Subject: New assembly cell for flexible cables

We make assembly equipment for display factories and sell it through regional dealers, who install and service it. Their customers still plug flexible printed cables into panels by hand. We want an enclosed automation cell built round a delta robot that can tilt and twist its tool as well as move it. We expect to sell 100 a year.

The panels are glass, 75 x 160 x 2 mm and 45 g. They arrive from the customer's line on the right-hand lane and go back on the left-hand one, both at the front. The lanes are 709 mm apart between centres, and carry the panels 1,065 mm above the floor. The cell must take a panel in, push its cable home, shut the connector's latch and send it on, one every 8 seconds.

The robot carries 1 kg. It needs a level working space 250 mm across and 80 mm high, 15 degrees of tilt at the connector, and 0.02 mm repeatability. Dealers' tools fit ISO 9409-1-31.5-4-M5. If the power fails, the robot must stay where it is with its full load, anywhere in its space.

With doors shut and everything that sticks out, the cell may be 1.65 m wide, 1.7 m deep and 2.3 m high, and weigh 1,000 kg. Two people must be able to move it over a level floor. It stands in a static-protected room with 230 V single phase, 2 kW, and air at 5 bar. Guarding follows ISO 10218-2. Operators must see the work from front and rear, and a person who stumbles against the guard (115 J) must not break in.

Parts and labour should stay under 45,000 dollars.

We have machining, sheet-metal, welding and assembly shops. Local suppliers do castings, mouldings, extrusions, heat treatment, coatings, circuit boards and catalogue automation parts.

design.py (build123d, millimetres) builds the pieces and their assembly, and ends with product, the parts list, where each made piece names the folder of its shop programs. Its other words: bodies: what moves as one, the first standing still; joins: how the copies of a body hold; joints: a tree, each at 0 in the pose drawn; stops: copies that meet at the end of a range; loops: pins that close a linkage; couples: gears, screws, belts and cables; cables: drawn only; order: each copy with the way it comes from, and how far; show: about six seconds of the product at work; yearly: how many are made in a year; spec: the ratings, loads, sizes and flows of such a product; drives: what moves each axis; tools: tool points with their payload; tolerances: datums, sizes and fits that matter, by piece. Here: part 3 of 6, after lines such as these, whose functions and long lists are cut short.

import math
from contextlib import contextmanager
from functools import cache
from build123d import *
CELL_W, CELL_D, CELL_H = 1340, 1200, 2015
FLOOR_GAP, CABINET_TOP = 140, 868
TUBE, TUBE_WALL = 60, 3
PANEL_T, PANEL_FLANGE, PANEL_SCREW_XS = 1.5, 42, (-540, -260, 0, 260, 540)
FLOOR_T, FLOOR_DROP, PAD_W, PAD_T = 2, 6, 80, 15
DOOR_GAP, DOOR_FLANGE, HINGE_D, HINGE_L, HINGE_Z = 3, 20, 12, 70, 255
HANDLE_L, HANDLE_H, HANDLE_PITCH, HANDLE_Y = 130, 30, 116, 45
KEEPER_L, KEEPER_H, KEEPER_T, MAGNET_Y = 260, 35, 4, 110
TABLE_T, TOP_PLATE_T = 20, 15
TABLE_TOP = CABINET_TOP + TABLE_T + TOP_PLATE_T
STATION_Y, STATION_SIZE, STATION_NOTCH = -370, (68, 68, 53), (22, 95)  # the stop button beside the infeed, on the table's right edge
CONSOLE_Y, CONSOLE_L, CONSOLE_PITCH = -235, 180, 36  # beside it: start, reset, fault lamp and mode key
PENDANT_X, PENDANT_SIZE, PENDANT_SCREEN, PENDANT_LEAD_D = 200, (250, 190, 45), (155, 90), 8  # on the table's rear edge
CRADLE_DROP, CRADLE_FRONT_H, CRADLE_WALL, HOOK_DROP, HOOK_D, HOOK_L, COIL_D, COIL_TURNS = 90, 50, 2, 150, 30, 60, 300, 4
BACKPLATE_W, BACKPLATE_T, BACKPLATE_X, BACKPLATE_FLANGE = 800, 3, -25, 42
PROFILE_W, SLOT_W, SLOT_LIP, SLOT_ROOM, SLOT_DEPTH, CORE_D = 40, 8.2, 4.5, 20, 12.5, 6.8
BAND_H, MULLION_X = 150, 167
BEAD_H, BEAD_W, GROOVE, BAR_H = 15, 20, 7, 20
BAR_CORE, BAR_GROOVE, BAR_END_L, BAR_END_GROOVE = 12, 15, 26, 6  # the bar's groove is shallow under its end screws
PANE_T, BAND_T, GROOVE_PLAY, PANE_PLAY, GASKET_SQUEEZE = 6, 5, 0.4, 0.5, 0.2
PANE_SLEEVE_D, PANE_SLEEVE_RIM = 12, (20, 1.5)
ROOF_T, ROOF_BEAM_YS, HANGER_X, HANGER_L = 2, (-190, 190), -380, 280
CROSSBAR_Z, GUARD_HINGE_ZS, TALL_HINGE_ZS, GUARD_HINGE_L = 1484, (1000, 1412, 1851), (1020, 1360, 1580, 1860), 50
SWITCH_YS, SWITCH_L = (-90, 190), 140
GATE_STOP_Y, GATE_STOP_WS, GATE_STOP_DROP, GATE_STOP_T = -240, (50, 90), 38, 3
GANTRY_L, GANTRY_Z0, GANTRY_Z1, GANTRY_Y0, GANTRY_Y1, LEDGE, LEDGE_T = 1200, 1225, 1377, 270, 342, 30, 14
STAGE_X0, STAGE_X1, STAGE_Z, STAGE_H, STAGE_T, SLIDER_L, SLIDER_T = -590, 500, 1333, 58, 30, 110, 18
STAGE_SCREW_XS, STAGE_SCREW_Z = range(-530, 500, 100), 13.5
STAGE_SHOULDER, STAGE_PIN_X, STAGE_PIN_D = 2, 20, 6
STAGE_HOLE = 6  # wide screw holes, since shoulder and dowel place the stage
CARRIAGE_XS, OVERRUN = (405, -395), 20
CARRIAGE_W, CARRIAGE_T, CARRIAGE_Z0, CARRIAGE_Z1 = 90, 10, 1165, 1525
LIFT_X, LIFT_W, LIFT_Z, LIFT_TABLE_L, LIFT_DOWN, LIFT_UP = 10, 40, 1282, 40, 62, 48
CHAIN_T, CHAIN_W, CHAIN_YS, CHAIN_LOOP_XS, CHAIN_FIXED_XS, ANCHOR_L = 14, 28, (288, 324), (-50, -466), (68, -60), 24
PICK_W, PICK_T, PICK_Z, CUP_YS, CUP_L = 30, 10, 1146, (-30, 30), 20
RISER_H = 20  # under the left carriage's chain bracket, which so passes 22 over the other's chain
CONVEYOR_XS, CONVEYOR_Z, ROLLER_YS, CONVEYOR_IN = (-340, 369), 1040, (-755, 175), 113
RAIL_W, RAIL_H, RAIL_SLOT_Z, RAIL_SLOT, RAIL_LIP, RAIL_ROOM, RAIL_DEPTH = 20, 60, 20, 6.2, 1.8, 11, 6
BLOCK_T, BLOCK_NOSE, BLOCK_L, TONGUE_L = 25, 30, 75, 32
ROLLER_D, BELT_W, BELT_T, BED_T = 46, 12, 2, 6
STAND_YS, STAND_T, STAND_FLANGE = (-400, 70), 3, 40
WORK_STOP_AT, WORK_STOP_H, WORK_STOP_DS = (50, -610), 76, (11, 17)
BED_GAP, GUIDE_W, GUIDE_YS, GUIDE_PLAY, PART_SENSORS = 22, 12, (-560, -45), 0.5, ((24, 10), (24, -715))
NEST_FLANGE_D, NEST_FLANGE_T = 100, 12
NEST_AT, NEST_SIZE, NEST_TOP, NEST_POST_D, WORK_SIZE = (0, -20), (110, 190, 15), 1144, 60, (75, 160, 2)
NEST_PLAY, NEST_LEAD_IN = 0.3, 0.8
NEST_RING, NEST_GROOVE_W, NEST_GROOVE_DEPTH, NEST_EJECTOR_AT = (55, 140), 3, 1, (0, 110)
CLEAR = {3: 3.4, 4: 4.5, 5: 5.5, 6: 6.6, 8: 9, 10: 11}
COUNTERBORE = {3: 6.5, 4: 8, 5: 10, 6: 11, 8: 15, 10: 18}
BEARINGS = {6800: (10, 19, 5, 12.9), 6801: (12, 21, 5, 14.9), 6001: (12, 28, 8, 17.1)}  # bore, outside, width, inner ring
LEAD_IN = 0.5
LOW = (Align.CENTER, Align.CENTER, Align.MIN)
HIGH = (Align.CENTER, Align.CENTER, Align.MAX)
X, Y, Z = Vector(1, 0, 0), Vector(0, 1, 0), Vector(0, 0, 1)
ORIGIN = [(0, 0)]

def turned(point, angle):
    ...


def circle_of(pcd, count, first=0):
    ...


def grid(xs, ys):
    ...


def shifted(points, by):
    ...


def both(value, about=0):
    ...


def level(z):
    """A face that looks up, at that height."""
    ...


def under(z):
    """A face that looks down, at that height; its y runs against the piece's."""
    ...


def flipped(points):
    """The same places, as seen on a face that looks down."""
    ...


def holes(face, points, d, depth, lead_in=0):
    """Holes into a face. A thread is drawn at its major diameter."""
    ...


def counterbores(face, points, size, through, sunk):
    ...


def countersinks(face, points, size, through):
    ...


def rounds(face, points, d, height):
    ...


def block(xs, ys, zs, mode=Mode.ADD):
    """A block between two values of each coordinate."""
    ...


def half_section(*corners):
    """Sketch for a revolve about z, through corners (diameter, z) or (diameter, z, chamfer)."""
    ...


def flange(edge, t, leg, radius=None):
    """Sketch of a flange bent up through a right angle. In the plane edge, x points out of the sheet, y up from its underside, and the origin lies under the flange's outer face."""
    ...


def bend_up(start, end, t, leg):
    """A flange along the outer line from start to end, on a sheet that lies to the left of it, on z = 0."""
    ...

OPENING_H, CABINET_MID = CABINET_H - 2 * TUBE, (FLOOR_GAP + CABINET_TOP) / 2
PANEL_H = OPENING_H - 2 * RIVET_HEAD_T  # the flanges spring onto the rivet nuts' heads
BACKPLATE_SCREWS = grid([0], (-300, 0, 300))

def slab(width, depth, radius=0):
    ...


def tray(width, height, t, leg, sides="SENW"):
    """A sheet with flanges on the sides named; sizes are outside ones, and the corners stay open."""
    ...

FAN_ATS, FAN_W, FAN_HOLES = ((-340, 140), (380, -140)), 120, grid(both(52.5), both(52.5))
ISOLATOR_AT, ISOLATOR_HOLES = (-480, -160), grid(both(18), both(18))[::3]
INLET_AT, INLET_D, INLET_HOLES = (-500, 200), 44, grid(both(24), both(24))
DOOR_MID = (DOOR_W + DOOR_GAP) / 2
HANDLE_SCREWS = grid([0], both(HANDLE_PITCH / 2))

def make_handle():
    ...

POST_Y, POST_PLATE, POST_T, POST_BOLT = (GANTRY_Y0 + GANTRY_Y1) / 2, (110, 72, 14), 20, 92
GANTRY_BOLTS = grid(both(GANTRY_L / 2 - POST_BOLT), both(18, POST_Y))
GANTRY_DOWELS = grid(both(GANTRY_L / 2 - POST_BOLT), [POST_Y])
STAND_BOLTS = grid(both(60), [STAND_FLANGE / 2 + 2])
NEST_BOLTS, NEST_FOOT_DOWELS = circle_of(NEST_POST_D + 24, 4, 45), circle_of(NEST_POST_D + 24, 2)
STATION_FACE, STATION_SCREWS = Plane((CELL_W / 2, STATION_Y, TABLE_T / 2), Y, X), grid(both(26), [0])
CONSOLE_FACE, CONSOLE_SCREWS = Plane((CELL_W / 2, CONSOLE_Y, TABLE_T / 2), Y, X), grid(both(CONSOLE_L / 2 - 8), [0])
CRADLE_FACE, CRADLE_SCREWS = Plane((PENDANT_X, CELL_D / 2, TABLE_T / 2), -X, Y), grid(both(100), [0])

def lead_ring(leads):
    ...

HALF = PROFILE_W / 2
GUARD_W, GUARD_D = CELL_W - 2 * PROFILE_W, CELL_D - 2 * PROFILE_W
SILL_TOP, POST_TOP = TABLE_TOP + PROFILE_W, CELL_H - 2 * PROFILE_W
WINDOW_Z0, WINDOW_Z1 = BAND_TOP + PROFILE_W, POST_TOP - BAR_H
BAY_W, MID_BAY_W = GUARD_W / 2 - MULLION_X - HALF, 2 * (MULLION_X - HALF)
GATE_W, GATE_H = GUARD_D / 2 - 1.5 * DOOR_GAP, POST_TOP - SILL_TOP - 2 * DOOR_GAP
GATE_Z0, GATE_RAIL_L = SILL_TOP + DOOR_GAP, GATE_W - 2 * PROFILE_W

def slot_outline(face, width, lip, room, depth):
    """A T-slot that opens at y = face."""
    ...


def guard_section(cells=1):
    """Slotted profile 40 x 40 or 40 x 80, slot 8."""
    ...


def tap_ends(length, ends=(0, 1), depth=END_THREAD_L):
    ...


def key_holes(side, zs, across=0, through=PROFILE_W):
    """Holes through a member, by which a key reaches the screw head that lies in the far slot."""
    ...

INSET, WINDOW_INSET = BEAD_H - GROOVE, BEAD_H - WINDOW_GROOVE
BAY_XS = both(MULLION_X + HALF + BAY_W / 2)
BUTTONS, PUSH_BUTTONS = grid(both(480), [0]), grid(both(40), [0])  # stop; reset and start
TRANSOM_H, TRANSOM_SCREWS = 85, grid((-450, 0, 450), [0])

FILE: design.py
def infill(width, height, t):
    """A pane or panel, standing on y = 0, for grooves whose floors are so far apart."""
    extrude(Pos(0, (height - PANE_PLAY) / 2) * slab(width - 2 * PANE_PLAY, height - PANE_PLAY), t / 2, both=True)


@cache
def make_window_pane():
    """Stands 12 deep or more in its grooves all round; its top corners are notched for the bar's screws."""
    shoulder, notch = WINDOW_Z1 - WINDOW_Z0 - WINDOW_INSET - PANE_PLAY, GUARD_W / 2 - BAR_END_L - 2
    with BuildPart() as pane:
        infill(GUARD_W - 2 * WINDOW_INSET, WINDOW_Z1 + BAR_GROOVE - WINDOW_Z0 - WINDOW_INSET, PANE_T)
        with BuildSketch(), Locations(*grid(both(notch + BAR_H), [shoulder + BAR_H])):
            RectangleRounded(2 * BAR_H, 2 * BAR_H, 5.5)
        extrude(amount=PANE_T, both=True, mode=Mode.SUBTRACT)
    return pane.part


@cache
def make_transom_pane():
    """Hangs behind the slot between top rail and window, so that no hand reaches the arms."""
    with BuildPart() as pane:
        extrude(Pos(0, 15 - TRANSOM_H / 2) * slab(GUARD_W - 10, TRANSOM_H), PANE_T)
        holes(level(PANE_T), TRANSOM_SCREWS, PANE_SLEEVE_D + 1.5, PANE_T)
    return pane.part


@cache
def make_pane_sleeve():
    """Takes the screw's force, so that the pane doesn't creep."""
    rim, top = PANE_SLEEVE_RIM[0], PANE_T + PANE_SLEEVE_RIM[1]
    with BuildPart() as sleeve:
        revolve(half_section((6.4, 0), (PANE_SLEEVE_D, 0), (PANE_SLEEVE_D, PANE_T), (rim, PANE_T), (rim, top), (6.4, top)), Axis.Z)
    return sleeve.part


@cache
def make_band_panel(width=MID_BAY_W):
    with BuildPart() as panel:
        infill(width - 2 * INSET, BAND_H - 2 * INSET, BAND_T)
    return panel.part


@cache
def make_conveyor_panel(side):
    """With the notch through which a conveyor passes."""
    middle = CONVEYOR_XS[side] - BAY_XS[side]
    with BuildPart() as panel:
        add(make_band_panel(BAY_W))
        block((middle - CONVEYOR_IN - RAIL_W - 9, middle + CONVEYOR_IN + RAIL_W + 3), (CONVEYOR_Z - RAIL_H / 2 - 5 - SILL_TOP - INSET, BAND_H), both(BAND_T), Mode.SUBTRACT)
    return panel.part


@cache
def make_button_panel():
    with BuildPart() as panel:
        add(make_band_panel(GUARD_W))
        holes(level(BAND_T / 2), shifted(BUTTONS + PUSH_BUTTONS, (0, BAND_H / 2 - INSET)), 22.3, BAND_T)
    return panel.part


@cache
def make_gate_stile():
    with BuildPart() as stile:
        extrude(guard_section(), GATE_H)
        key_holes(X, (HALF, CROSSBAR_Z - GATE_Z0, GATE_H - HALF))
    return stile.part


@cache
def make_gate_rail():
    with BuildPart() as rail:
        extrude(guard_section(), GATE_RAIL_L)
        tap_ends(GATE_RAIL_L)
    return rail.part


GATE_LIGHTS = {"Tall": GATE_H - 2 * PROFILE_W, "Lower": CROSSBAR_Z - GATE_Z0 - 3 * HALF, "Upper": GATE_Z0 + GATE_H - CROSSBAR_Z - 3 * HALF}
GASKET_FLOOR = 1.5

PANE_BITE = SLOT_DEPTH - GASKET_FLOOR


@cache
def make_gate_pane(light):
    with BuildPart() as pane:
        extrude(slab(GATE_RAIL_L + 2 * PANE_BITE, light + 2 * PANE_BITE), PANE_T / 2, both=True)
    return pane.part


@cache
def make_gasket(light):
    """A rubber channel round the pane, which sits on the slot's floor all round and which the slot's lips squeeze by 15%."""
    with BuildPart() as gasket:
        extrude(slab(GATE_RAIL_L + 2 * SLOT_DEPTH, light + 2 * SLOT_DEPTH), SLOT_W / 2 + GASKET_SQUEEZE, both=True)
        Box(GATE_RAIL_L, light, 2 * SLOT_W, mode=Mode.SUBTRACT)
        add(make_gate_pane(light), mode=Mode.SUBTRACT)
    return gasket.part


SOCKET_PLATE_SCREWS, SOCKET_PLATE_Z, SOCKET_PLATE_T = grid(both(GATE_RAIL_L / 2 + HALF), [0]), CROSSBAR_Z + 80, 2


@cache
def make_socket_plate():
    """Bulkhead for the air lines of a fixture."""
    with BuildPart() as plate:
        extrude(slab(GATE_W - 16, 110, 3), SOCKET_PLATE_T)
        for points, d in ((SOCKET_PLATE_SCREWS, CLEAR[6]), (grid(range(-180, 181, 45), both(11)), 12)):
            holes(level(SOCKET_PLATE_T), points, d, SOCKET_PLATE_T)
    return plate.part


@cache
def make_slot_nut(size, slot, room, lip, depth):
    """Its shoulders bear under the lips, at z = 0; the slot runs along x."""
    with BuildPart() as nut:
        with BuildSketch(Plane.YZ):
            right = [(slot / 2 - 0.2, lip - 0.5), (slot / 2 - 0.2, 0), (room / 2 - 0.5, 0), (room / 2 - 0.5, -0.28 * (depth - lip)), (room / 2 - 0.5 - 0.4 * (depth - lip), -0.68 * (depth - lip))]
            Polygon(*[(-x, y) for x, y in right], *right[::-1], align=None)
        extrude(amount=room / 2, both=True)
        holes(level(lip), ORIGIN, size, depth)
    return nut.part


LEAF_T, KNUCKLE_D, LEAF_SCREW = 5, 12, HALF + DOOR_GAP / 2


def leaf(side):
    """Half of a guard hinge: z is the pin, y points into the guard."""
    block((side * (KNUCKLE_D / 2 + 0.5), side * (LEAF_SCREW + 11)), (KNUCKLE_D / 2 + 1 - LEAF_T, KNUCKLE_D / 2 + 1), both(GUARD_HINGE_L / 2))
    countersinks(Plane((side * LEAF_SCREW, KNUCKLE_D / 2 + 1 - LEAF_T, 0), X, -Y), ORIGIN, 6, LEAF_T)


@cache
def make_post_leaf():
    with BuildPart() as half:
        leaf(1)
        for z in (-GUARD_HINGE_L / 2, GUARD_HINGE_L / 4):
            rounds(level(z), ORIGIN, KNUCKLE_D, GUARD_HINGE_L / 4)
            block((0, KNUCKLE_D), (2, KNUCKLE_D / 2 - 1), (z, z + GUARD_HINGE_L / 4))
        Cylinder(3, GUARD_HINGE_L / 2)
    return half.part


@cache
def make_gate_leaf():
    with BuildPart() as half:
        leaf(-1)
        Cylinder(KNUCKLE_D / 2, GUARD_HINGE_L / 2 - 0.2)
        block((-KNUCKLE_D, 0), (2, KNUCKLE_D / 2 - 1), both(GUARD_HINGE_L / 4 - 0.1))
        Cylinder(3.05, GUARD_HINGE_L, mode=Mode.SUBTRACT)
    return half.part


@cache
def make_gate_handle():
    with BuildPart() as handle:
        add(make_handle())
        holes(level(HANDLE_H), HANDLE_SCREWS, 11, HANDLE_H - 6)
        holes(level(6), HANDLE_SCREWS, CLEAR[6], 6)
    return handle.part


SWITCH_SCREWS, TARGET_T, SWITCH_DROP = grid(both(SWITCH_L / 2 - 15), [0]), 6, PROFILE_W + DOOR_GAP


@cache
def make_gate_switch():
    """Guard switch with a holding magnet; it hangs from the side head, z pointing into the cell."""
    with BuildPart() as switch:
        block(both(SWITCH_L / 2), (-HALF + 2, 12), (0, 5))
        block(both(SWITCH_L / 2), (-HALF, -12), (0, 30))
        block(both(SWITCH_L / 2), (-SWITCH_DROP - 20, -HALF), (TARGET_T, 38))
        holes(level(5), SWITCH_SCREWS, CLEAR[6], 5)
    return switch.part


@cache
def make_switch_target():
    with BuildPart() as target:
        extrude(slab(60, 30, 3), TARGET_T)
        countersinks(level(TARGET_T), ORIGIN, 6, TARGET_T)
    return target.part


GATE_STOP_SCREWS = grid(both(13), [0])


@cache
def make_gate_stop():
    """Hangs from the side head; a front gate shuts against it."""
    neck, foot = GATE_STOP_WS
    with BuildPart() as stop:
        with BuildSketch() as outline:
            with Locations((0, -GATE_STOP_DROP)):
                Rectangle(neck, GATE_STOP_DROP + 10, align=(Align.CENTER, Align.MIN))
                Rectangle(foot, GATE_STOP_DROP - HALF, align=(Align.CENTER, Align.MIN))
            fillet(outline.vertices(), 2)
        extrude(amount=GATE_STOP_T)
        holes(level(GATE_STOP_T), GATE_STOP_SCREWS, CLEAR[6], GATE_STOP_T)
    return stop.part


EARTH_SIZE, EARTH_SCREWS = (46, 134, 4), grid([0], both(54))


@cache
def make_earthing_point():
    """Where the operator plugs in a wrist strap. Its slot nuts bite through the anodising; the sills' screws lead on to the earthed table."""
    with BuildPart() as point:
        extrude(slab(*EARTH_SIZE[:2], 2), EARTH_SIZE[2])
        with BuildSketch(level(EARTH_SIZE[2])):
            Ellipse(EARTH_SIZE[0] / 2 - 1, EARTH_SIZE[1] / 2 - 2)
        extrude(amount=8)
        rounds(level(12), ORIGIN, 36, 12)
        rounds(Plane((0, -8, 14), Y, -X), ORIGIN, 14, 32)
        holes(level(24), ORIGIN, 14, 8)
        counterbores(level(12), EARTH_SCREWS, 6, 12, 7)
    return point.part


ROOF_SCREWS = grid((-500, 0, 500), both(CELL_D / 2 - HALF)) + grid([0], ROOF_BEAM_YS)


@cache
def make_roof():
    with BuildPart() as roof:
        extrude(slab(CELL_W - 8, CELL_D - 8, 3), ROOF_T)
        holes(level(ROOF_T), ROOF_SCREWS, CLEAR[6], ROOF_T)
    return roof.part


# ======== Gantry

POST_L = GANTRY_Z0 - TABLE_TOP - 2 * POST_PLATE[2]
STAGE_SCREWS, STAGE_PIN = grid(STAGE_SCREW_XS, both(STAGE_SCREW_Z)), [(STAGE_PIN_X, 0)]
GANTRY_FACE = Plane((0, GANTRY_Y0, STAGE_Z), X, -Y)
BULKHEAD_AT, BULKHEAD_SIZE, BULKHEAD_T, BULKHEAD_SCREWS = (530, GANTRY_Y1), (70, 76, 36), 2, grid(both(20), [-4])
CHAIN_SCREWS = [(x - ANCHOR_L / 2, y) for x, y in zip(CHAIN_FIXED_XS, CHAIN_YS)]


@cache
def make_gantry_post():
    with BuildPart() as post:
        extrude(slab(POST_PLATE[1], POST_L), POST_T)
    return post.part


@cache
def make_post_plate():
    """Its outer face and its holes are machined after welding, so that the two posts are square and of one height."""
    with BuildPart() as plate:
        extrude(Pos(-POST_PLATE[0] / 2, 0) * slab(*POST_PLATE[:2], 2), POST_PLATE[2])
        holes(level(POST_PLATE[2]), grid([-POST_BOLT], both(18)), CLEAR[10], POST_PLATE[2])
        holes(level(POST_PLATE[2]), [(-POST_BOLT, 0)], 8, POST_PLATE[2])
    return plate.part


def gantry_section(face, bottom=GANTRY_Z0):
    """The beam as it is extruded."""
    front, floor = GANTRY_Y0 - STAGE_SHOULDER, GANTRY_Z0 + LEDGE_T
    with BuildSketch(face) as section:
        Polygon((GANTRY_Y0 - LEDGE, bottom), (GANTRY_Y1, bottom), (GANTRY_Y1, GANTRY_Z1), (front, GANTRY_Z1), (front, floor), (GANTRY_Y0 - LEDGE, floor), align=None)
        Polygon((GANTRY_Y0 + 10, floor), (GANTRY_Y1 - 7, floor), (GANTRY_Y1 - 7, GANTRY_Z1 - 8), (GANTRY_Y0 + 10, GANTRY_Z1 - 8), align=None, mode=Mode.SUBTRACT)
    return section.sketch


@cache
def make_gantry_beam():
    """Its underside and the stage's seat are milled. The stage stands on the seat's shoulder, and a dowel places it lengthwise."""
    with BuildPart() as beam:
        extrude(gantry_section(Plane.YZ), GANTRY_L / 2, both=True)
        block(both(GANTRY_L), (GANTRY_Y0 - STAGE_SHOULDER, GANTRY_Y0), (STAGE_Z - STAGE_H / 2, GANTRY_Z1), Mode.SUBTRACT)
        holes(GANTRY_FACE, STAGE_SCREWS + [(STAGE_X1 + 20, 0)], 5, 10)
        holes(GANTRY_FACE, STAGE_PIN, STAGE_PIN_D, 10)
        holes(GANTRY_FACE.offset(STAGE_SHOULDER), grid((*both(GANTRY_L / 2 - 35), *both(GANTRY_L / 2 - 125)), (-43, -76)), 10, 10 + STAGE_SHOULDER)  # for lifting lugs
        holes(under(GANTRY_Z0), flipped(GANTRY_BOLTS), 10, LEDGE_T)
        holes(under(GANTRY_Z0), flipped(GANTRY_DOWELS), 8, LEDGE_T)
        holes(level(GANTRY_Z1), CHAIN_SCREWS + shifted(BULKHEAD_SCREWS, (BULKHEAD_AT[0], BULKHEAD_AT[1] - BULKHEAD_SIZE[2] / 2)), 5, 8)
    return beam.part


@cache
def make_bulkhead():
    width, height, foot = BULKHEAD_SIZE
    with BuildPart() as bracket:
        block(both(width / 2), (-foot / 2, foot / 2 - 2 * BULKHEAD_T), (0, BULKHEAD_T))
        bend_up((width / 2, foot / 2), (-width / 2, foot / 2), BULKHEAD_T, height)
        holes(level(BULKHEAD_T), BULKHEAD_SCREWS, CLEAR[5], BULKHEAD_T)
        face = Plane((0, foot / 2, 44), X, Y)
        holes(face, grid(range(-22, 23, 11), (-13, 0, 13)), 5.5, BULKHEAD_T)
        holes(face, grid(both(28), (-25, 31)), 6.6, BULKHEAD_T)
    return bracket.part


STAGE_ENDS = (CARRIAGE_XS[1] - SLIDER_L / 2 - OVERRUN, CARRIAGE_XS[0] + SLIDER_L / 2 + OVERRUN)
SLIDER_SCREWS = grid((-34, 38), both(20))


@cache
def make_stage_base():
    """Linear motor stage: rail, magnet track and scale under a cover strip, between two end blocks."""
    with BuildPart() as stage:
        block((STAGE_X0, STAGE_X1), both(STAGE_H / 2), (0, STAGE_T))
        block(STAGE_ENDS, both(7), (STAGE_T - 1, STAGE_T), Mode.SUBTRACT)
        for side in (-1, 1):
            block(STAGE_ENDS, (side * (STAGE_H / 2 - 3), side * STAGE_H / 2), (STAGE_T - 14, STAGE_T - 8), Mode.SUBTRACT)
        for span in ((STAGE_X0, STAGE_ENDS[0]), (STAGE_ENDS[1], STAGE_X1)):
            block(span, both(STAGE_H / 2), (STAGE_T, STAGE_T + 10))
        ends = stage.edges().filter_by(Axis.Z).group_by(Axis.X)
        fillet(ends[0] + ends[-1], 16)
        for d, depth in ((STAGE_HOLE, STAGE_T + 10), (COUNTERBORE[5], 19)):
            holes(level(STAGE_T + 10), STAGE_SCREWS, d, depth)
        with BuildSketch(), Locations(*STAGE_PIN):
            SlotOverall(STAGE_PIN_D + 2, STAGE_PIN_D, rotation=90)
        extrude(amount=7, mode=Mode.SUBTRACT)
    return stage.part


@cache
def make_stage_slider():
    with BuildPart() as slider:
        block(both(SLIDER_L / 2), both(STAGE_H / 2 + 6), (STAGE_T - 13.95, STAGE_T + SLIDER_T))
        chamfer(slider.edges().filter_by(Axis.Z), 5)
        block(both(SLIDER_L), both(STAGE_H / 2 + 0.05), (STAGE_T - 8.05, STAGE_T + 0.05), Mode.SUBTRACT)
        block(both(SLIDER_L), both(STAGE_H / 2 - 2.95), (0, STAGE_T), Mode.SUBTRACT)
        holes(level(STAGE_T + SLIDER_T), SLIDER_SCREWS, 5, 12)
    return slider.part


# A carriage's pieces share one frame: x along the gantry, y up from the stage's middle, z to the front, from the slider's face.
LIFT_Y, CARRIAGE_Y0, CARRIAGE_Y1 = LIFT_Z - STAGE_Z, CARRIAGE_Z0 - STAGE_Z, CARRIAGE_Z1 - STAGE_Z
LIFT_ENDS = (LIFT_Y - LIFT_TABLE_L / 2 - LIFT_DOWN, LIFT_Y + LIFT_TABLE_L / 2 + LIFT_UP)
LIFT_SCREWS = grid(both(12, LIFT_X), (LIFT_Y - 60, LIFT_Y + 50))
LIFT_FACE = CARRIAGE_T + LIFT_W
TABLE_FACE = LIFT_FACE + 12
PICK_SCREWS = grid(both(8, LIFT_X), both(10, LIFT_Y))
CARRIAGE_TOP = Plane((0, CARRIAGE_Y1, CARRIAGE_T / 2), X, Y)
BRACKET_SCREWS, VALVE_SCREWS = grid((-34, 38), [0]), grid([-28], (LIFT_Y - 30, LIFT_Y + 6))
SLIDER_Y = GANTRY_Y0 - STAGE_T - SLIDER_T
PICK_FOOT = Plane((LIFT_X, PICK_Z + PICK_T - STAGE_Z, TABLE_FACE + PICK_T / 2), X, -Y)
PICK_BAR_SCREWS = grid(both(8), [0])
CUPS = grid([0], [y - SLIDER_Y + TABLE_FACE + PICK_T / 2 for y in CUP_YS])
CHAIN_END_X = 60


@cache
def make_carriage_plate():
    with BuildPart() as plate:
        block(both(CARRIAGE_W / 2), (CARRIAGE_Y0, CARRIAGE_Y1), (0, CARRIAGE_T))
        countersinks(level(CARRIAGE_T), SLIDER_SCREWS, 5, CARRIAGE_T)
        countersinks(under(0), flipped(LIFT_SCREWS), 4, CARRIAGE_T)
        holes(level(CARRIAGE_T), VALVE_SCREWS + grid([-34], (-130, 90, 150)), 4, CARRIAGE_T)
        holes(CARRIAGE_TOP, BRACKET_SCREWS, 4, 14)
    return plate.part


@cache
def make_lift_body():
    """Ball-screw slide with its servo and brake in line above it."""
    low, high = LIFT_ENDS
    across = both(LIFT_W / 2, LIFT_X)
    with BuildPart() as lift:
        block(across, (low, high), (CARRIAGE_T, LIFT_FACE))
        for side in (-1, 1):
            block(both(3, LIFT_X + side * LIFT_W / 2), (low, high), (LIFT_FACE - 10, LIFT_FACE - 5), Mode.SUBTRACT)
        block(both(LIFT_W / 2 + 6, LIFT_X), (low - 22, low), (CARRIAGE_T, LIFT_FACE + 8))
        block(both(CARRIAGE_W / 2, LIFT_X), (low - 32, low - 22), (CARRIAGE_T, LIFT_FACE + 8))  # foot
        block(across, (high, high + 28), (CARRIAGE_T, LIFT_FACE + 8))
        block(both(LIFT_W / 2 - 2, LIFT_X), (high + 28, CARRIAGE_Y1), (CARRIAGE_T + 2, LIFT_FACE))
        block(both(14, LIFT_X), (CARRIAGE_Y1, CARRIAGE_Y1 + 27), (CARRIAGE_T + 8, LIFT_FACE - 4))
        holes(under(CARRIAGE_T), flipped(LIFT_SCREWS), 4, 10)
        holes(level(LIFT_FACE + 8), grid((LIFT_X - 10, LIFT_X, LIFT_X + 10), [low - 11]), 6, 4)
        holes(level(LIFT_FACE + 8), grid(both(CARRIAGE_W / 2 - 5, LIFT_X), [low - 27]), 5, 4)
    return lift.part


@cache
def make_lift_table():
    span = both(LIFT_TABLE_L / 2, LIFT_Y)
    with BuildPart() as table:
        block(both(LIFT_W / 2 + 4, LIFT_X), span, (LIFT_FACE - 9.95, TABLE_FACE))
        block(both(LIFT_W / 2 + 0.05, LIFT_X), span, (LIFT_FACE - 5.05, LIFT_FACE + 0.05), Mode.SUBTRACT)
        block(both(LIFT_W / 2 - 2.95, LIFT_X), span, (0, LIFT_FACE), Mode.SUBTRACT)
        holes(level(TABLE_FACE), PICK_SCREWS, 4, 9)
    return table.part


@cache
def make_pick_valve():
    with BuildPart() as valve:
        block(both(11, -28), (LIFT_Y - 40, LIFT_Y + 16), (CARRIAGE_T, CARRIAGE_T + 44))
        counterbores(level(CARRIAGE_T + 44), VALVE_SCREWS, 4, 44, 32)
    return valve.part


@cache
def make_pick_plate():
    with BuildPart() as plate:
        block(both(PICK_W / 2, LIFT_X), (PICK_FOOT.origin.Y, LIFT_Y + LIFT_TABLE_L / 2), (TABLE_FACE, TABLE_FACE + PICK_T))
        countersinks(level(TABLE_FACE + PICK_T), PICK_SCREWS, 4, PICK_T)
        holes(PICK_FOOT, PICK_BAR_SCREWS, 4, 14)
    return plate.part


@cache
def make_pick_bar():
    """Its origin lies under the pick plate; y runs as in the cell."""
    with BuildPart() as bar:
        block(both(PICK_W / 2), (CUPS[0][1] - 15, PICK_T / 2 + 3), (-PICK_T, 0))
        holes(level(0), PICK_BAR_SCREWS, CLEAR[4], PICK_T)
        holes(level(0), CUPS, 5, PICK_T)
    return bar.part


@cache
def make_vacuum_cup():
    """Holds 11 N. At the lift's lower stop it is pressed 3 onto the work."""
    with BuildPart() as cup:
        revolve(half_section((2, 4), (5, 4, 0.5), (5, 0), (10, 0), (10, -8), (15, -11), (10, -14), (20, -CUP_L), (18, -CUP_L), (7, -15), (2, -15)), Axis.Z)
    return cup.part


CHAIN_ENDS = grid([CHAIN_END_X], [y - SLIDER_Y + CARRIAGE_T / 2 for y in CHAIN_YS])
BRACKET_T = 4


@cache
def make_chain_bracket():
    with BuildPart() as bracket:
        with BuildSketch() as outline:
            far = CHAIN_ENDS[1][1] + 14
            Polygon((-CARRIAGE_W / 2, -6), (CARRIAGE_W / 2, -6), (CHAIN_END_X + 14, 30), (CHAIN_END_X + 14, far), (CHAIN_END_X - 20, far), (-CARRIAGE_W / 2, 12), align=None)
            fillet(outline.vertices(), 3)
        extrude(amount=BRACKET_T)
        holes(level(BRACKET_T), BRACKET_SCREWS, CLEAR[4], BRACKET_T)
        holes(level(BRACKET_T), CHAIN_ENDS, 5, BRACKET_T)
    return bracket.part


@cache
def make_bracket_riser():
    with BuildPart() as riser:
        Box(CARRIAGE_W, CARRIAGE_T, RISER_H, align=LOW)
        holes(level(RISER_H), BRACKET_SCREWS, CLEAR[4], RISER_H)
    return riser.part


@cache
def make_chain_anchor():
    """The end bracket of a cable chain: the chain enters at -x, and a tongue on z = 0 takes the screw."""
    with BuildPart() as anchor:
        block((-ANCHOR_L / 2, ANCHOR_L / 2), both(CHAIN_W / 2 + 2), (0, 2))
        block((-ANCHOR_L / 2, -6), both(CHAIN_W / 2 + 2), (0, CHAIN_T + 4))
        block((-ANCHOR_L / 2, -6), both(CHAIN_W / 2), (2, CHAIN_T + 2), Mode.SUBTRACT)
        holes(level(2), ORIGIN, CLEAR[5], 2)
    return anchor.part


# ======== Conveyors: x = 0 is a conveyor's middle, z = 0 its rollers' axes

RAIL_Y0, RAIL_L = ROLLER_YS[0] + BLOCK_L, ROLLER_YS[1] - ROLLER_YS[0] - 2 * BLOCK_L
RAIL_X = CONVEYOR_IN + RAIL_W / 2
TONGUE_SCREWS, MOTOR_SCREWS = grid([BLOCK_L + TONGUE_L / 2], both(RAIL_SLOT_Z)), grid([45], both(18))
STAND_H, BED_Z = CONVEYOR_Z - RAIL_H / 2 - TABLE_TOP, RAIL_SLOT_Z - RAIL_SLOT / 2
STAND_SCREWS = grid(both(RAIL_X), [-STAND_FLANGE / 2 + 1])
NOSE_T, NOSE_YS = 4, (ROLLER_YS[0] - 14, -CELL_D / 2 - 14)
NOSE_SCREWS, SENSORS = grid(both(RAIL_X), [RAIL_Y0 + 45]), grid(both(18), [NOSE_YS[0] + 12])
GEARBOX_T, JOURNAL_FLAT, SENSOR_HOLES = 44, 10.5, grid(both(9), [0])
GUIDE_X = WORK_SIZE[0] / 2 + GUIDE_PLAY
GUIDE_SCREWS = grid([GUIDE_X + GUIDE_W / 2], (GUIDE_YS[0] + 70, GUIDE_YS[1] - 50))
END_PINS = grid(both(22), [NEST_AT[1] + WORK_SIZE[1] / 2 + 3])  # they stop the work in line with the nest
HAND_SENSOR_SCREWS, PART_SENSOR_SCREWS = ([p for at in sensors for p in shifted(SENSOR_HOLES, at)] for sensors in (SENSORS, PART_SENSORS))


@cache
def make_conveyor_rail():
    with BuildPart() as rail:
        with BuildSketch():
            RectangleRounded(RAIL_W, RAIL_H, 1.5)
            slot = slot_outline(RAIL_W / 2, RAIL_SLOT, RAIL_LIP, RAIL_ROOM, RAIL_DEPTH)
            for z, angle in [*grid(both(RAIL_SLOT_Z), (90, 270)), (RAIL_SLOT_Z, 0), (-RAIL_SLOT_Z, 180)]:
                Polygon(*shifted([turned(p, angle) for p in slot], (0, z)), align=None, mode=Mode.SUBTRACT)
            Rectangle(RAIL_W - 4, 24, mode=Mode.SUBTRACT)
            with Locations(*grid([0], both(RAIL_SLOT_Z))):
                Circle(2.1, mode=Mode.SUBTRACT)
        extrude(amount=RAIL_L)
    return rail.part


@cache
def make_roller_block():
    """Its z is the roller's axis, pointing outward; x points to the rail."""
    _, seat, width, _ = BEARINGS[6001]
    with BuildPart() as bearing_block:
        with BuildSketch() as outline:
            with Locations(((BLOCK_L + TONGUE_L - BLOCK_NOSE) / 2, 0)):
                Rectangle(BLOCK_NOSE + BLOCK_L + TONGUE_L, RAIL_H)
            chamfer(outline.vertices().group_by(Axis.X)[0], 10)
        extrude(amount=BLOCK_T)
        block((BLOCK_L, BLOCK_L + TONGUE_L), both(RAIL_H), (0, RAIL_W), Mode.SUBTRACT)
        holes(under(0), ORIGIN, seat, width, LEAD_IN)
        holes(under(0), ORIGIN, seat - 6, width + 3)
        for points, d in ((ORIGIN, 13), (TONGUE_SCREWS, CLEAR[5]), (MOTOR_SCREWS, 5)):
            holes(level(BLOCK_T), points, d, BLOCK_T)
    return bearing_block.part


def roller_section(journal):
    """Two collars guide the belt; the far journal is as long as given."""
    bore, collar = BEARINGS[6001][0], BELT_W / 2 + 0.5
    half = [(ROLLER_D, collar), (ROLLER_D + 3, collar), (ROLLER_D + 3, collar + 8), (ROLLER_D, collar + 8), (ROLLER_D, CONVEYOR_IN - 1, 1), (bore + 4, CONVEYOR_IN - 1), (bore + 4, CONVEYOR_IN), (bore, CONVEYOR_IN)]
    near, far = -CONVEYOR_IN - 10, CONVEYOR_IN + journal
    return half_section((0, near), (bore, near, LEAD_IN), *[(c[0], -c[1], *c[2:]) for c in half[::-1]], *half, (bore, far, LEAD_IN), (0, far))


@cache
def make_idler_roller():
    with BuildPart() as roller:
        revolve(roller_section(10), Axis.Z)
    return roller.part


@cache
def make_drive_roller():
    start = CONVEYOR_IN + BLOCK_T
    with BuildPart() as roller:
        revolve(roller_section(BLOCK_T + 24), Axis.Z)
        block((JOURNAL_FLAT - 6, 10), both(10), (start, start + 24), Mode.SUBTRACT)
    return roller.part


@cache
def make_conveyor_belt():
    """Elastic, so it needs no tensioner; it slips at about 30 N, which spares a finger at the open roller."""
    span = ROLLER_YS[1] - ROLLER_YS[0]
    with BuildPart() as belt:
        with BuildSketch(Plane.YZ):
            with Locations((sum(ROLLER_YS) / 2, 0)):
                SlotCenterToCenter(span, ROLLER_D + 2 * BELT_T)
                SlotCenterToCenter(span, ROLLER_D, mode=Mode.SUBTRACT)
        extrude(amount=BELT_W / 2, both=True)
    return belt.part


@cache
def make_gear_motor():
    """Worm gear motor with a hollow shaft; it lies on the roller block, in that block's frame."""
    with BuildPart() as motor:
        block(both(28), both(28), (BLOCK_T, BLOCK_T + GEARBOX_T))
        chamfer(motor.edges().filter_by(Axis.Z), 6)
        block((0, 54), both(26), (BLOCK_T, BLOCK_T + 5))
        rounds(Plane((28, 0, BLOCK_T + 36), Y, X), ORIGIN, 24, 34)
        rounds(Plane((58, 0, BLOCK_T + 36), Y, X), ORIGIN, 46, 84)
        block((20, 28), both(14), (BLOCK_T + 22, BLOCK_T + 50))
        holes(level(BLOCK_T + GEARBOX_T), ORIGIN, 20.1, GEARBOX_T)
        holes(level(BLOCK_T + 5), MOTOR_SCREWS, CLEAR[5], 5)
    return motor.part


@cache
def make_motor_sleeve():
    with BuildPart() as sleeve:
        with BuildSketch(level(BLOCK_T + 0.5)):
            Circle(10)
            with BuildSketch(mode=Mode.SUBTRACT):
                Circle(6.02)
                with Locations((JOURNAL_FLAT - 6 + 0.03, 0)):
                    Rectangle(5, 14, align=(Align.MIN, Align.CENTER), mode=Mode.SUBTRACT)
        extrude(amount=GEARBOX_T - 0.5)
    return sleeve.part


@cache
def make_conveyor_bed():
    with BuildPart() as bed:
        block(both(CONVEYOR_IN + RAIL_DEPTH - 0.6), (RAIL_Y0 + 0.2, RAIL_Y0 + RAIL_L - 0.2), (0, BED_T))
        block(both(CONVEYOR_IN - 1), (ROLLER_YS[0] + BED_GAP, ROLLER_YS[1] - BED_GAP), (0, BED_T))  # to within 5 of the rollers
        holes(level(BED_T), [p for y in STAND_YS for p in shifted(STAND_BOLTS, (0, y))], 18, BED_T)  # for the driver
        for points, d in (([WORK_STOP_AT], CLEAR[6]), ([(s * x, y) for x, y in GUIDE_SCREWS for s in (-1, 1)], 4), (END_PINS, 6), (PART_SENSORS, 8), (PART_SENSOR_SCREWS, 3)):
            holes(level(BED_T), points, d, BED_T)
    return bed.part


@cache
def make_side_guide():
    """Centres the work on the belt; the left one is the right one turned over."""
    start, end = GUIDE_YS
    with BuildPart() as guide:
        with BuildSketch():
            Polygon((GUIDE_X + GUIDE_W - 4, start), (GUIDE_X + GUIDE_W, start), (GUIDE_X + GUIDE_W, end), (GUIDE_X, end), (GUIDE_X, start + 50), align=None)
        extrude(amount=BED_T / 2, both=True)
        holes(level(BED_T / 2), GUIDE_SCREWS, CLEAR[4], BED_T)
    return guide.part


@cache
def make_work_stop():
    with BuildPart() as stop:
        revolve(half_section((0, 0), (WORK_STOP_DS[0], 0), (WORK_STOP_DS[1], WORK_STOP_H - 2), (WORK_STOP_DS[1], WORK_STOP_H, 1), (0, WORK_STOP_H)), Axis.Z)
        holes(under(0), ORIGIN, 6, 15)
    return stop.part


@cache
def make_conveyor_stand():
    """A Z of sheet: its foot lies on the table, its head under the rails."""
    x, t = CONVEYOR_IN + RAIL_W, STAND_T
    with BuildPart() as stand:
        block(both(x), (2 * t, STAND_FLANGE), (0, t))
        bend_up((-x, 0), (x, 0), t, STAND_H - 2 * t)
        extrude(flange(Plane((-x, t, STAND_H), Y, -X), t, 3 * t), -2 * x)
        block(both(x), (t - STAND_FLANGE, -t), (STAND_H - t, STAND_H))
        holes(level(t), STAND_BOLTS, CLEAR[6], t)
        holes(level(STAND_H), STAND_SCREWS, CLEAR[5], t)
    return stand.part


@cache
def make_nose_plate():
    with BuildPart() as plate:
        extrude(Pos(0, sum(NOSE_YS) / 2) * slab(2 * (CONVEYOR_IN + RAIL_W), NOSE_YS[1] - NOSE_YS[0], 3), -NOSE_T)
        holes(level(0), NOSE_SCREWS, CLEAR[5], NOSE_T)
        holes(level(0), HAND_SENSOR_SCREWS, 3, NOSE_T)
    return plate.part


@cache
def make_light_sensor():
    """Two look up through the bed, and stop the belt at the pins and at the nose; two under the nose look forward and hold it while a hand is there."""
    with BuildPart() as sensor:
        Box(30, 22, 9, align=HIGH)
        counterbores(under(-9), SENSOR_HOLES, 3, 9, 4)
    return sensor.part


# ======== Nest under the robot

NEST_SCREWS, NEST_DOWELS = circle_of(36, 4, 45), circle_of(36, 2)
NEST_POST_L = NEST_TOP - NEST_SIZE[2] - TABLE_TOP
NEST_PORT = (0, NEST_RING[1] / 2)


@cache
def make_nest_post():
    with BuildPart() as post:
        revolve(half_section((0, 0), (NEST_FLANGE_D, 0, 1), (NEST_FLANGE_D, NEST_FLANGE_T, 1), (NEST_POST_D, NEST_FLANGE_T), (NEST_POST_D, NEST_POST_L, 1), (0, NEST_POST_L)), Axis.Z)
        holes(level(NEST_FLANGE_T), NEST_BOLTS, CLEAR[6], NEST_FLANGE_T)
        holes(level(NEST_POST_L), NEST_SCREWS, 5, 15)
        holes(level(NEST_FLANGE_T), NEST_FOOT_DOWELS, 4, NEST_FLANGE_T)
        holes(level(NEST_POST_L), NEST_DOWELS, 4, 8)
    return post.part


@cache
def make_nest():
    """Of the static-dissipative grade. Vacuum in the ring groove holds the work down with 90 N, from before the camera measures it."""
    t = NEST_SIZE[2]
    with BuildPart() as nest:
        extrude(slab(*NEST_SIZE[:2], 6), t)
        extrude(Pos(0, 0, t) * slab(WORK_SIZE[0] + 2 * NEST_PLAY, WORK_SIZE[1] + 2 * NEST_PLAY, 4), -WORK_SIZE[2], mode=Mode.SUBTRACT)
        chamfer(nest.faces().sort_by(Axis.Z)[-1].inner_wires()[0].edges(), NEST_LEAD_IN)
        floor = level(t - WORK_SIZE[2])
        counterbores(floor, NEST_SCREWS, 5, t, 6)
        with BuildSketch(floor):
            RectangleRounded(*(side + NEST_GROOVE_W for side in NEST_RING), NEST_GROOVE_W / 2)
            Rectangle(*(side - NEST_GROOVE_W for side in NEST_RING), mode=Mode.SUBTRACT)
        extrude(amount=-NEST_GROOVE_DEPTH, mode=Mode.SUBTRACT)
        holes(floor, [NEST_PORT], 5, t)
        holes(under(0), NEST_DOWELS, 4, 7)
    return nest.part


@cache
def make_display_panel():
    with BuildPart() as panel:
        extrude(slab(*WORK_SIZE[:2], 6), WORK_SIZE[2])
    return panel.part


# ======== Electrics. A unit stands on z = 0, its y pointing up.

UNITS = {"Servo drive": (40, 150, 110), "Drive supply": (125, 220, 65), "Control supply": (97, 160, 38), "Mains filter": (60, 100, 45), "Controller": (150, 190, 60), "Vision computer": (170, 190, 80), "Air manifold": (30, 80, 25)}
MODULES = {"Breaker": (36, 85, 70), "Contactor": (45, 80, 85), "Safety relay": (45, 100, 110), "Fuse block": (50, 60, 55), "Terminal block": (62, 50, 45), "Earth terminals": (70, 50, 45)}
TAB_T, TAB_L, TAB_RISE = 3, 14, 1
RIGHT_UNITS = [*(("Servo drive", (y, 110)) for y in (-110, -50, 10, 70)), ("Drive supply", (-300, -140)), ("Control supply", (-160, -140)), ("Mains filter", (330, 110)), ("Air manifold", (-330, 160))]
LEFT_UNITS = [*(("Servo drive", (y, 110)) for y in (-80, -20, 140, 200, 260, 320)), ("Controller", (-270, -140)), ("Vision computer", (-100, -140))]
RAIL_AT, DIN_L, DIN_SCREWS = (190, -140), 410, grid(both(197), [0])
RAIL_MODULES = [("Breaker", 170), ("Contactor", 124), ("Contactor", 74), ("Safety relay", 24), ("Fuse block", -28), ("Terminal block", -88), ("Earth terminals", -156)]
BOARD_AT, BOARD_SIZE, BOARD_T, BOARD_HOLES, SPACER_L, SPACER_STUD = (190, -130), (220, 120), 1.6, grid((-105, 0, 105), both(55)), 10, 6
TOP_PLUGS = {"motor supply": -89, "conveyor 1": -70, "conveyor 2": -48, "nest": -22, "pick 1": 18, "pick 2": 42, "tool": 78}
FOOT_PLUGS = {"supply": -88, "fan 1": -60, "fan 2": -46, "bus": -22, "sensor 1": 16, "sensor 2": 40, "sensor 3": 64, "sensor 4": 88}
PLUG_Y = 54
BOARD_PLUGS = {name: (x, y) for plugs, y in ((TOP_PLUGS, PLUG_Y), (FOOT_PLUGS, -PLUG_Y)) for name, x in plugs.items()}
PASSAGES, PASSAGE_D, GROMMET_SQUEEZE = grid((-200, 0, 200), [-5]), 36, 2.4
BACKPLATE_H, EARTH_SCREW = PANEL_H + FLOOR_DROP, [(60, -240)]
STUD_L, STUD_FLANGE_D, STUD_FLANGE_T, LUG_T, LUG_L, LUG_D = 13, 13, 2, 0.8, 17, 5


def unit_screws(unit):
    return grid([0], both(UNITS[unit][1] / 2 + TAB_L / 2))


@cache
def make_backplate():
    threads = [p for unit, at in RIGHT_UNITS + LEFT_UNITS for p in shifted(unit_screws(unit), at)] + shifted(DIN_SCREWS, RAIL_AT) + EARTH_SCREW
    with BuildPart() as plate:
        tray(BACKPLATE_W, BACKPLATE_H, BACKPLATE_T, BACKPLATE_FLANGE, "SN")
        for side in (-1, 1):
            holes(Plane((0, side * BACKPLATE_H / 2, -BACKPLATE_X), Z, Y * side), BACKPLATE_SCREWS, 7, BACKPLATE_T)
        for points, d in ((threads, 4), (shifted(BOARD_HOLES, BOARD_AT), 3), (PASSAGES, PASSAGE_D)):
            holes(level(BACKPLATE_T), points, d, BACKPLATE_T)
    return plate.part


@cache
def make_unit(unit):
    width, height, depth = UNITS[unit]
    with BuildPart() as box:
        Box(width, height, depth, align=LOW)
        Box(width, height + 2 * TAB_L, TAB_T, align=LOW)
        Box(width, height, TAB_RISE, align=LOW, mode=Mode.SUBTRACT)
        with Locations(level(depth)), GridLocations(1, height / 4, 1, 3):
            Box(width * 0.6, height / 7, 10, align=LOW)  # plugs
        holes(level(TAB_T), unit_screws(unit), CLEAR[4], TAB_T)
    return box.part


def hat_section(face):
    """Top-hat rail 35 x 7.5, EN 60715."""
    right = [(13.5, 0), (13.5, 6.5), (17.5, 6.5), (17.5, 7.5), (12.5, 7.5), (12.5, 1)]
    with BuildSketch(face) as section:
        Polygon(*right, *[(-x, y) for x, y in right[::-1]], align=None)
    return section.sketch


@cache
def make_din_rail():
    with BuildPart() as rail:
        extrude(hat_section(Plane.YZ), DIN_L / 2, both=True)
        holes(level(1), DIN_SCREWS, CLEAR[4], 1)
    return rail.part


@cache
def make_module(module):
    width, height, depth = MODULES[module]
    with BuildPart() as box:
        block(both(width / 2), both(height / 2), (4.5, depth * 0.7))
        block(both(width / 2), both(22), (4.5, depth))
        block(both(width), both(17.5), (6.5, 7.5), Mode.SUBTRACT)
        block(both(width), both(15), (0, 7.5), Mode.SUBTRACT)
    return box.part


@cache
def make_output_board():
    with BuildPart() as board:
        extrude(slab(*BOARD_SIZE), BOARD_T)
        holes(level(BOARD_T), BOARD_HOLES, 3.2, BOARD_T)
    return board.part


@cache
def make_board_spacer():
    with BuildPart() as spacer:
        with BuildSketch():
            RegularPolygon(2.75, 6, major_radius=False)
        extrude(amount=SPACER_L)
        rounds(under(0), ORIGIN, 3, SPACER_STUD)
        holes(level(SPACER_L), ORIGIN, 3, 7)
    return spacer.part


@cache
def make_earth_stud():
    """Weld stud M5 with a wide flange, on which the ring terminal lies."""
    with BuildPart() as stud:
        revolve(half_section((0, 0), (STUD_FLANGE_D, 0), (STUD_FLANGE_D, STUD_FLANGE_T), (5, STUD_FLANGE_T), (5, STUD_L, 0.5), (0, STUD_L)), Axis.Z)
    return stud.part

@cache
def make_ring_terminal():
    """Its wire leaves along x."""
    with BuildPart() as lug:
        rounds(level(0), ORIGIN, 9.5, LUG_T)
        block((0, LUG_L - 5), both(1.5), (0, LUG_T))
        rounds(Plane((LUG_L - 10, 0, LUG_D / 2), Y, X), ORIGIN, LUG_D - 0.2, 10)
        holes(level(LUG_T), ORIGIN, 5.3, LUG_T)
    return lug.part


@cache
def make_filter_fan():
    """The lower one blows in, the upper one out."""
    with BuildPart() as fan:
        extrude(slab(FAN_W, FAN_W, 6), 38)
        holes(level(38), ORIGIN, FAN_W - 6, 38)
        rounds(level(4), ORIGIN, 46, 34)
        with Locations(level(34)), PolarLocations(0, 2):
            Box(FAN_W - 2, 6, 4, align=LOW, rotation=(0, 0, 45))
        with PolarLocations(38, 7), Locations(Location((0, 0, 18), (40, 0, 0))):
            Box(32, 26, 1.5)
        holes(under(0), FAN_HOLES, 4, 12)
    return fan.part


@cache
def make_isolator():
    with BuildPart() as switch:
        Box(56, 66, 62, align=LOW)
        holes(under(0), flipped(ISOLATOR_HOLES), 4, 12)
    return switch.part


@cache
def make_isolator_knob():
    with BuildPart() as knob:
        rounds(under(0), ORIGIN, 10, PANEL_T + 1)
        rounds(under(-PANEL_T), ORIGIN, 40, 10)
        block(both(6), both(20), (-PANEL_T - 30, -PANEL_T - 10))
    return knob.part


@cache
def make_mains_inlet():
    """Panel inlet, IEC 60309, 16 A; its terminals stand into the cabinet."""
    with BuildPart() as inlet:
        extrude(slab(62, 62, 5), -9)
        rounds(level(0), ORIGIN, INLET_D - 1, 24)
        rounds(under(-9), ORIGIN, 48, 36)
        holes(under(-45), ORIGIN, 43.5, 36)
        rounds(under(-9), circle_of(17.5, 3, 90), 5, 30)
        holes(level(0), INLET_HOLES, 4, 9)
    return inlet.part


@cache
def make_grommet(hole, wall, leads=()):
    """Pushed in from the side of its rim, until the lip springs out behind the wall. With leads, it is shut but for a tight hole for each, and is squeezed in the wall."""
    bore, body = (0, hole + GROMMET_SQUEEZE) if leads else (hole - 7, hole)
    lip, rim = body + 2, hole + 6
    with BuildPart() as grommet:
        revolve(half_section((bore, -2), (hole - 2, -2), (lip, 0), (body, 0), (body, wall), (rim, wall), (rim, wall + 2, 1), (bore, wall + 2, *([] if leads else [1]))), Axis.Z)
        for d, at in lead_ring(leads):
            holes(level(wall + 2), [at], d, wall + 4)
    return grommet.part


@cache
def make_stop_button():
    with BuildPart() as button:
        revolve(half_section((0, -BAND_T), (22, -BAND_T), (22, 0), (30, 0), (30, 10), (20, 10), (20, 18), (40, 20), (40, 28), (30, 33), (0, 34)), Axis.Z)
    return button.part


@cache
def make_stop_station():
    width, height, depth = STATION_SIZE
    with BuildPart() as station:
        extrude(slab(width, height, 6), depth)
        add(make_stop_button().moved(Pos(0, 0, depth)))
        counterbores(level(depth), STATION_SCREWS, 5, depth, depth - 5)
    return station.part


@cache
def make_control_station():
    _, height, depth = STATION_SIZE
    *buttons, key = grid([CONSOLE_PITCH * (k - 1.5) for k in range(4)], [0])
    with BuildPart() as station:
        extrude(slab(CONSOLE_L, height, 6), depth)
        rounds(level(depth), [*buttons, key], 30, 11)
        holes(level(depth + 11), buttons, 23, 1)
        block(both(1, key[0]), both(11), (depth + 11, depth + 34))
        counterbores(level(depth), CONSOLE_SCREWS, 5, depth, depth - 5)
    return station.part


PENDANT_FOOT, PENDANT_BACK = CRADLE_WALL - CRADLE_DROP, 6
PENDANT_LEAD = Vector(-90, PENDANT_FOOT, PENDANT_BACK + PENDANT_SIZE[2] / 2)


@cache
def make_teach_pendant():
    width, height, depth = PENDANT_SIZE
    back = Plane((0, PENDANT_FOOT + height / 2, PENDANT_BACK))
    with BuildPart() as pendant:
        extrude(back * slab(width, height, 20), depth)
        with BuildSketch(back.offset(depth)), Locations((-25, 25)):
            Rectangle(*PENDANT_SCREEN)
        extrude(amount=-1, mode=Mode.SUBTRACT)
        add(make_stop_button().moved(back.offset(depth).location * Pos(width / 2 - 35, height / 2 - 35)))
        block((-width / 2 - 5, 0), (0, 60), both(10, PENDANT_LEAD.Z))  # enabling switch
    return pendant.part


@cache
def make_pendant_cradle():
    """A pocket for the pendant, and a hook for its lead."""
    half, front = PENDANT_SIZE[0] / 2 + 1, PENDANT_BACK + PENDANT_SIZE[2] + 1
    with BuildPart() as cradle:
        block(both(half + CRADLE_WALL), (-CRADLE_DROP, CRADLE_FRONT_H - CRADLE_DROP), (0, front + CRADLE_WALL))
        block(both(half + CRADLE_WALL), (-CRADLE_DROP, TABLE_T / 2), (0, CRADLE_WALL))
        block(both(half), (PENDANT_FOOT, CRADLE_FRONT_H - CRADLE_DROP), (PENDANT_BACK - 1, front), Mode.SUBTRACT)
        block(both(10, PENDANT_LEAD.X), (-CRADLE_DROP, 0), (PENDANT_LEAD.Z - 10, front + CRADLE_WALL), Mode.SUBTRACT)
        block(both(HOOK_D), (-HOOK_DROP - HOOK_D, -CRADLE_DROP), (0, CRADLE_WALL))
        rounds(level(0), [(0, -HOOK_DROP)], HOOK_D, HOOK_L)
        rounds(level(HOOK_L), [(0, -HOOK_DROP)], 2 * HOOK_D, CRADLE_WALL)
        holes(level(CRADLE_WALL), CRADLE_SCREWS, CLEAR[5], CRADLE_WALL)
    return cradle.part


@cache
def make_push_button():
    with BuildPart() as button:
        revolve(half_section((0, -BAND_T), (22, -BAND_T), (22, 0), (30, 0), (30, 11, 1), (0, 11)), Axis.Z)
    return button.part


@cache
def make_contacts():
    with BuildPart() as contacts:
        block(both(15), both(20), (-BAND_T - 44, -BAND_T))
    return contacts.part


# ======== Where each copy sits, and the order in which it gets there

PLACES, BODIES, ORDER = {}, {"frame": []}, []
JOINS, JOINTS, LOOPS, COUPLES, DRIVES, STOPS, CABLES = [], [], [], [], [], [], []
STANDARD = {}
BENCH = [ORDER]


def place(piece, spot, body="frame"):
    PLACES.setdefault(piece, []).append(Location(spot))
    name = f"{piece}-{len(PLACES[piece])}"
    BODIES.setdefault(body, []).append(name)
    return name


def put(names, way, travel=None):
    """One step: from a way and so far, along a list of moves, or made in place."""
    how = {"in_place": way} if isinstance(way, str) else {"path": [tuple(move) for move in way]} if travel is None else {"from": tuple(way), "travel": travel}
    BENCH[-1].append({"put": names, **how})
    return names


def fit(piece, spot, way, travel=None, body="frame"):
    return put([place(piece, spot, body)], way, travel)[0]


@contextmanager
def aside(name, way, travel=None):
    """What is built on the bench, and then put in as one."""
    BENCH.append([])
    yield
    ORDER.append({"group": name, "steps": BENCH.pop()})
    put(["@" + name], way, travel)


def on(spot, face):
    """A face of a piece, with the piece in its place."""
    return Plane(Location(spot) * face.location)


def spots(face, points):
    return [face.location * Pos(*p) for p in points]


def fit_all(piece, places, way, travel=None, body="frame"):
    return put([place(piece, spot, body) for spot in places], way, travel)


def screws(size, length, face, points, body="frame", kind="Cap screw", way_out=()):
    """way_out: the further moves by which they are reached from outside."""
    piece = f"{kind} M{size}x{length}"
    STANDARD[piece] = {"Cap screw": "ISO4762", "Button screw": "ISO7380", "Sunk screw": "ISO10642"}[kind] + f" M{size}x{length}"
    names = [place(piece, s, body) for s in spots(face, points)]
    return put(names, [face.z_dir * (length + 2), *way_out]) if way_out else put(names, face.z_dir, length + 2)


def dowels(d, length, face, points, sunk, body="frame", way_out=()):
    piece = f"Dowel {d}x{length}"
    STANDARD[piece] = f"ISO2338 {d}x{length}"
    names = [place(piece, s, body) for s in spots(face.offset(-sunk), points)]
    return put(names, [face.z_dir * (sunk + 2), *way_out]) if way_out else put(names, face.z_dir, sunk + 2)


def bearing(number, spot, way, travel, inner, outer="frame"):
    for ring in ("inner", "outer"):
        STANDARD[f"Bearing {number} {ring}"] = f"BEARING {number}"
    return put([place(f"Bearing {number} inner", spot, inner), place(f"Bearing {number} outer", spot, outer)], way, travel)


def join(how, first, *others):
    JOINS.extend([first, other, how] for other in others)


def hinge(name, moves, at, axis, span=None, base="frame", **more):
    JOINTS.append({"name": name, "type": "hinge", "on": base, "moves": moves, "at": tuple(at), "axis": tuple(axis), **({"range": span} if span else {}), **more})


def slot_nuts(size, faces, way, travel, body="frame"):
    """Slid in from a profile's end. Each face lies on the profile, its x along the slot."""
    lip = SLOT_LIP if size == 6 else RAIL_LIP
    return fit_all(f"Slot nut M{size}", [face.offset(-lip) for face in faces], way, travel, body)


def earth_stud(name, sheet, way, travel=None, body="frame"):
    """Welded on before the coat, and masked."""
    join("weld", sheet, fit("Earth stud", EARTH_STUDS[name], way, travel, body))


def earth_lug(name, way, travel=None, body="frame"):
    seat = EARTH_STUDS[name].offset(STUD_FLANGE_T)
    fit("Ring terminal", seat, way, travel, body)
    fit("Nut M5", seat.offset(LUG_T), way, travel, body)


def rivet_nuts(wall, face, points, *way_out):
    join("crimp", wall, *fit_all("Rivet nut", spots(face, points), [face.z_dir * 12, *way_out]))  # set with a pulling tool, after the coat


def faces_at(face, points):
    return [Plane(spot) for spot in spots(face, points)]


# ---- Cabinet

SIDES = (-1, 1)
CORNERS = grid(SIDES, SIDES)
RAIL_ZS = (FLOOR_GAP + TUBE / 2, CABINET_TOP - TUBE / 2)
DOOR_SWING, GATE_SWING = 190, 180
FRONT_PANEL, REAR_PANEL = Plane((0, -CELL_D / 2, CABINET_MID), X, Y), Plane((0, CELL_D / 2, CABINET_MID), -X, -Y)
BACKPLATE = Plane((BACKPLATE_X, 0, CABINET_MID - FLOOR_DROP / 2), Y, X)
TABLE = Pos(0, 0, CABINET_TOP)
CRADLE = on(TABLE, CRADLE_FACE)


def door_face(sx, sy):
    return Plane((sx * CELL_W / 2, sy * DOOR_MID, CABINET_MID), Y * sy, X * -sx)


def door_name(kind, sx, sy):
    return f"{'left' if sx < 0 else 'right'} {'front' if sy < 0 else 'rear'} {kind}"


EARTH_STUDS = {
    **{door_name("door", sx, sy): Plane((sx * (CELL_W / 2 - PANEL_T), sy * 460, 330), -Z, X * -sx) for sx, sy in CORNERS},
    "front panel": Plane((100, PANEL_T - CELL_D / 2, 330), -Z, Y),
    "rear panel": Plane((150, CELL_D / 2 - PANEL_T, 330), -Z, -Y),
    "floor": Plane((400, 440, FLOOR_GAP + TUBE - FLOOR_DROP), -Y, Z),
    "table": Plane((300, 380, CABINET_TOP), -Y, -Z),
}


def keeper_face(sx, up):
    return Plane((sx * (CELL_W / 2 - DOOR_FLANGE - KEEPER_T), 0, CABINET_MID + up * (OPENING_H - KEEPER_H) / 2), Y * -up * sx, X * sx)
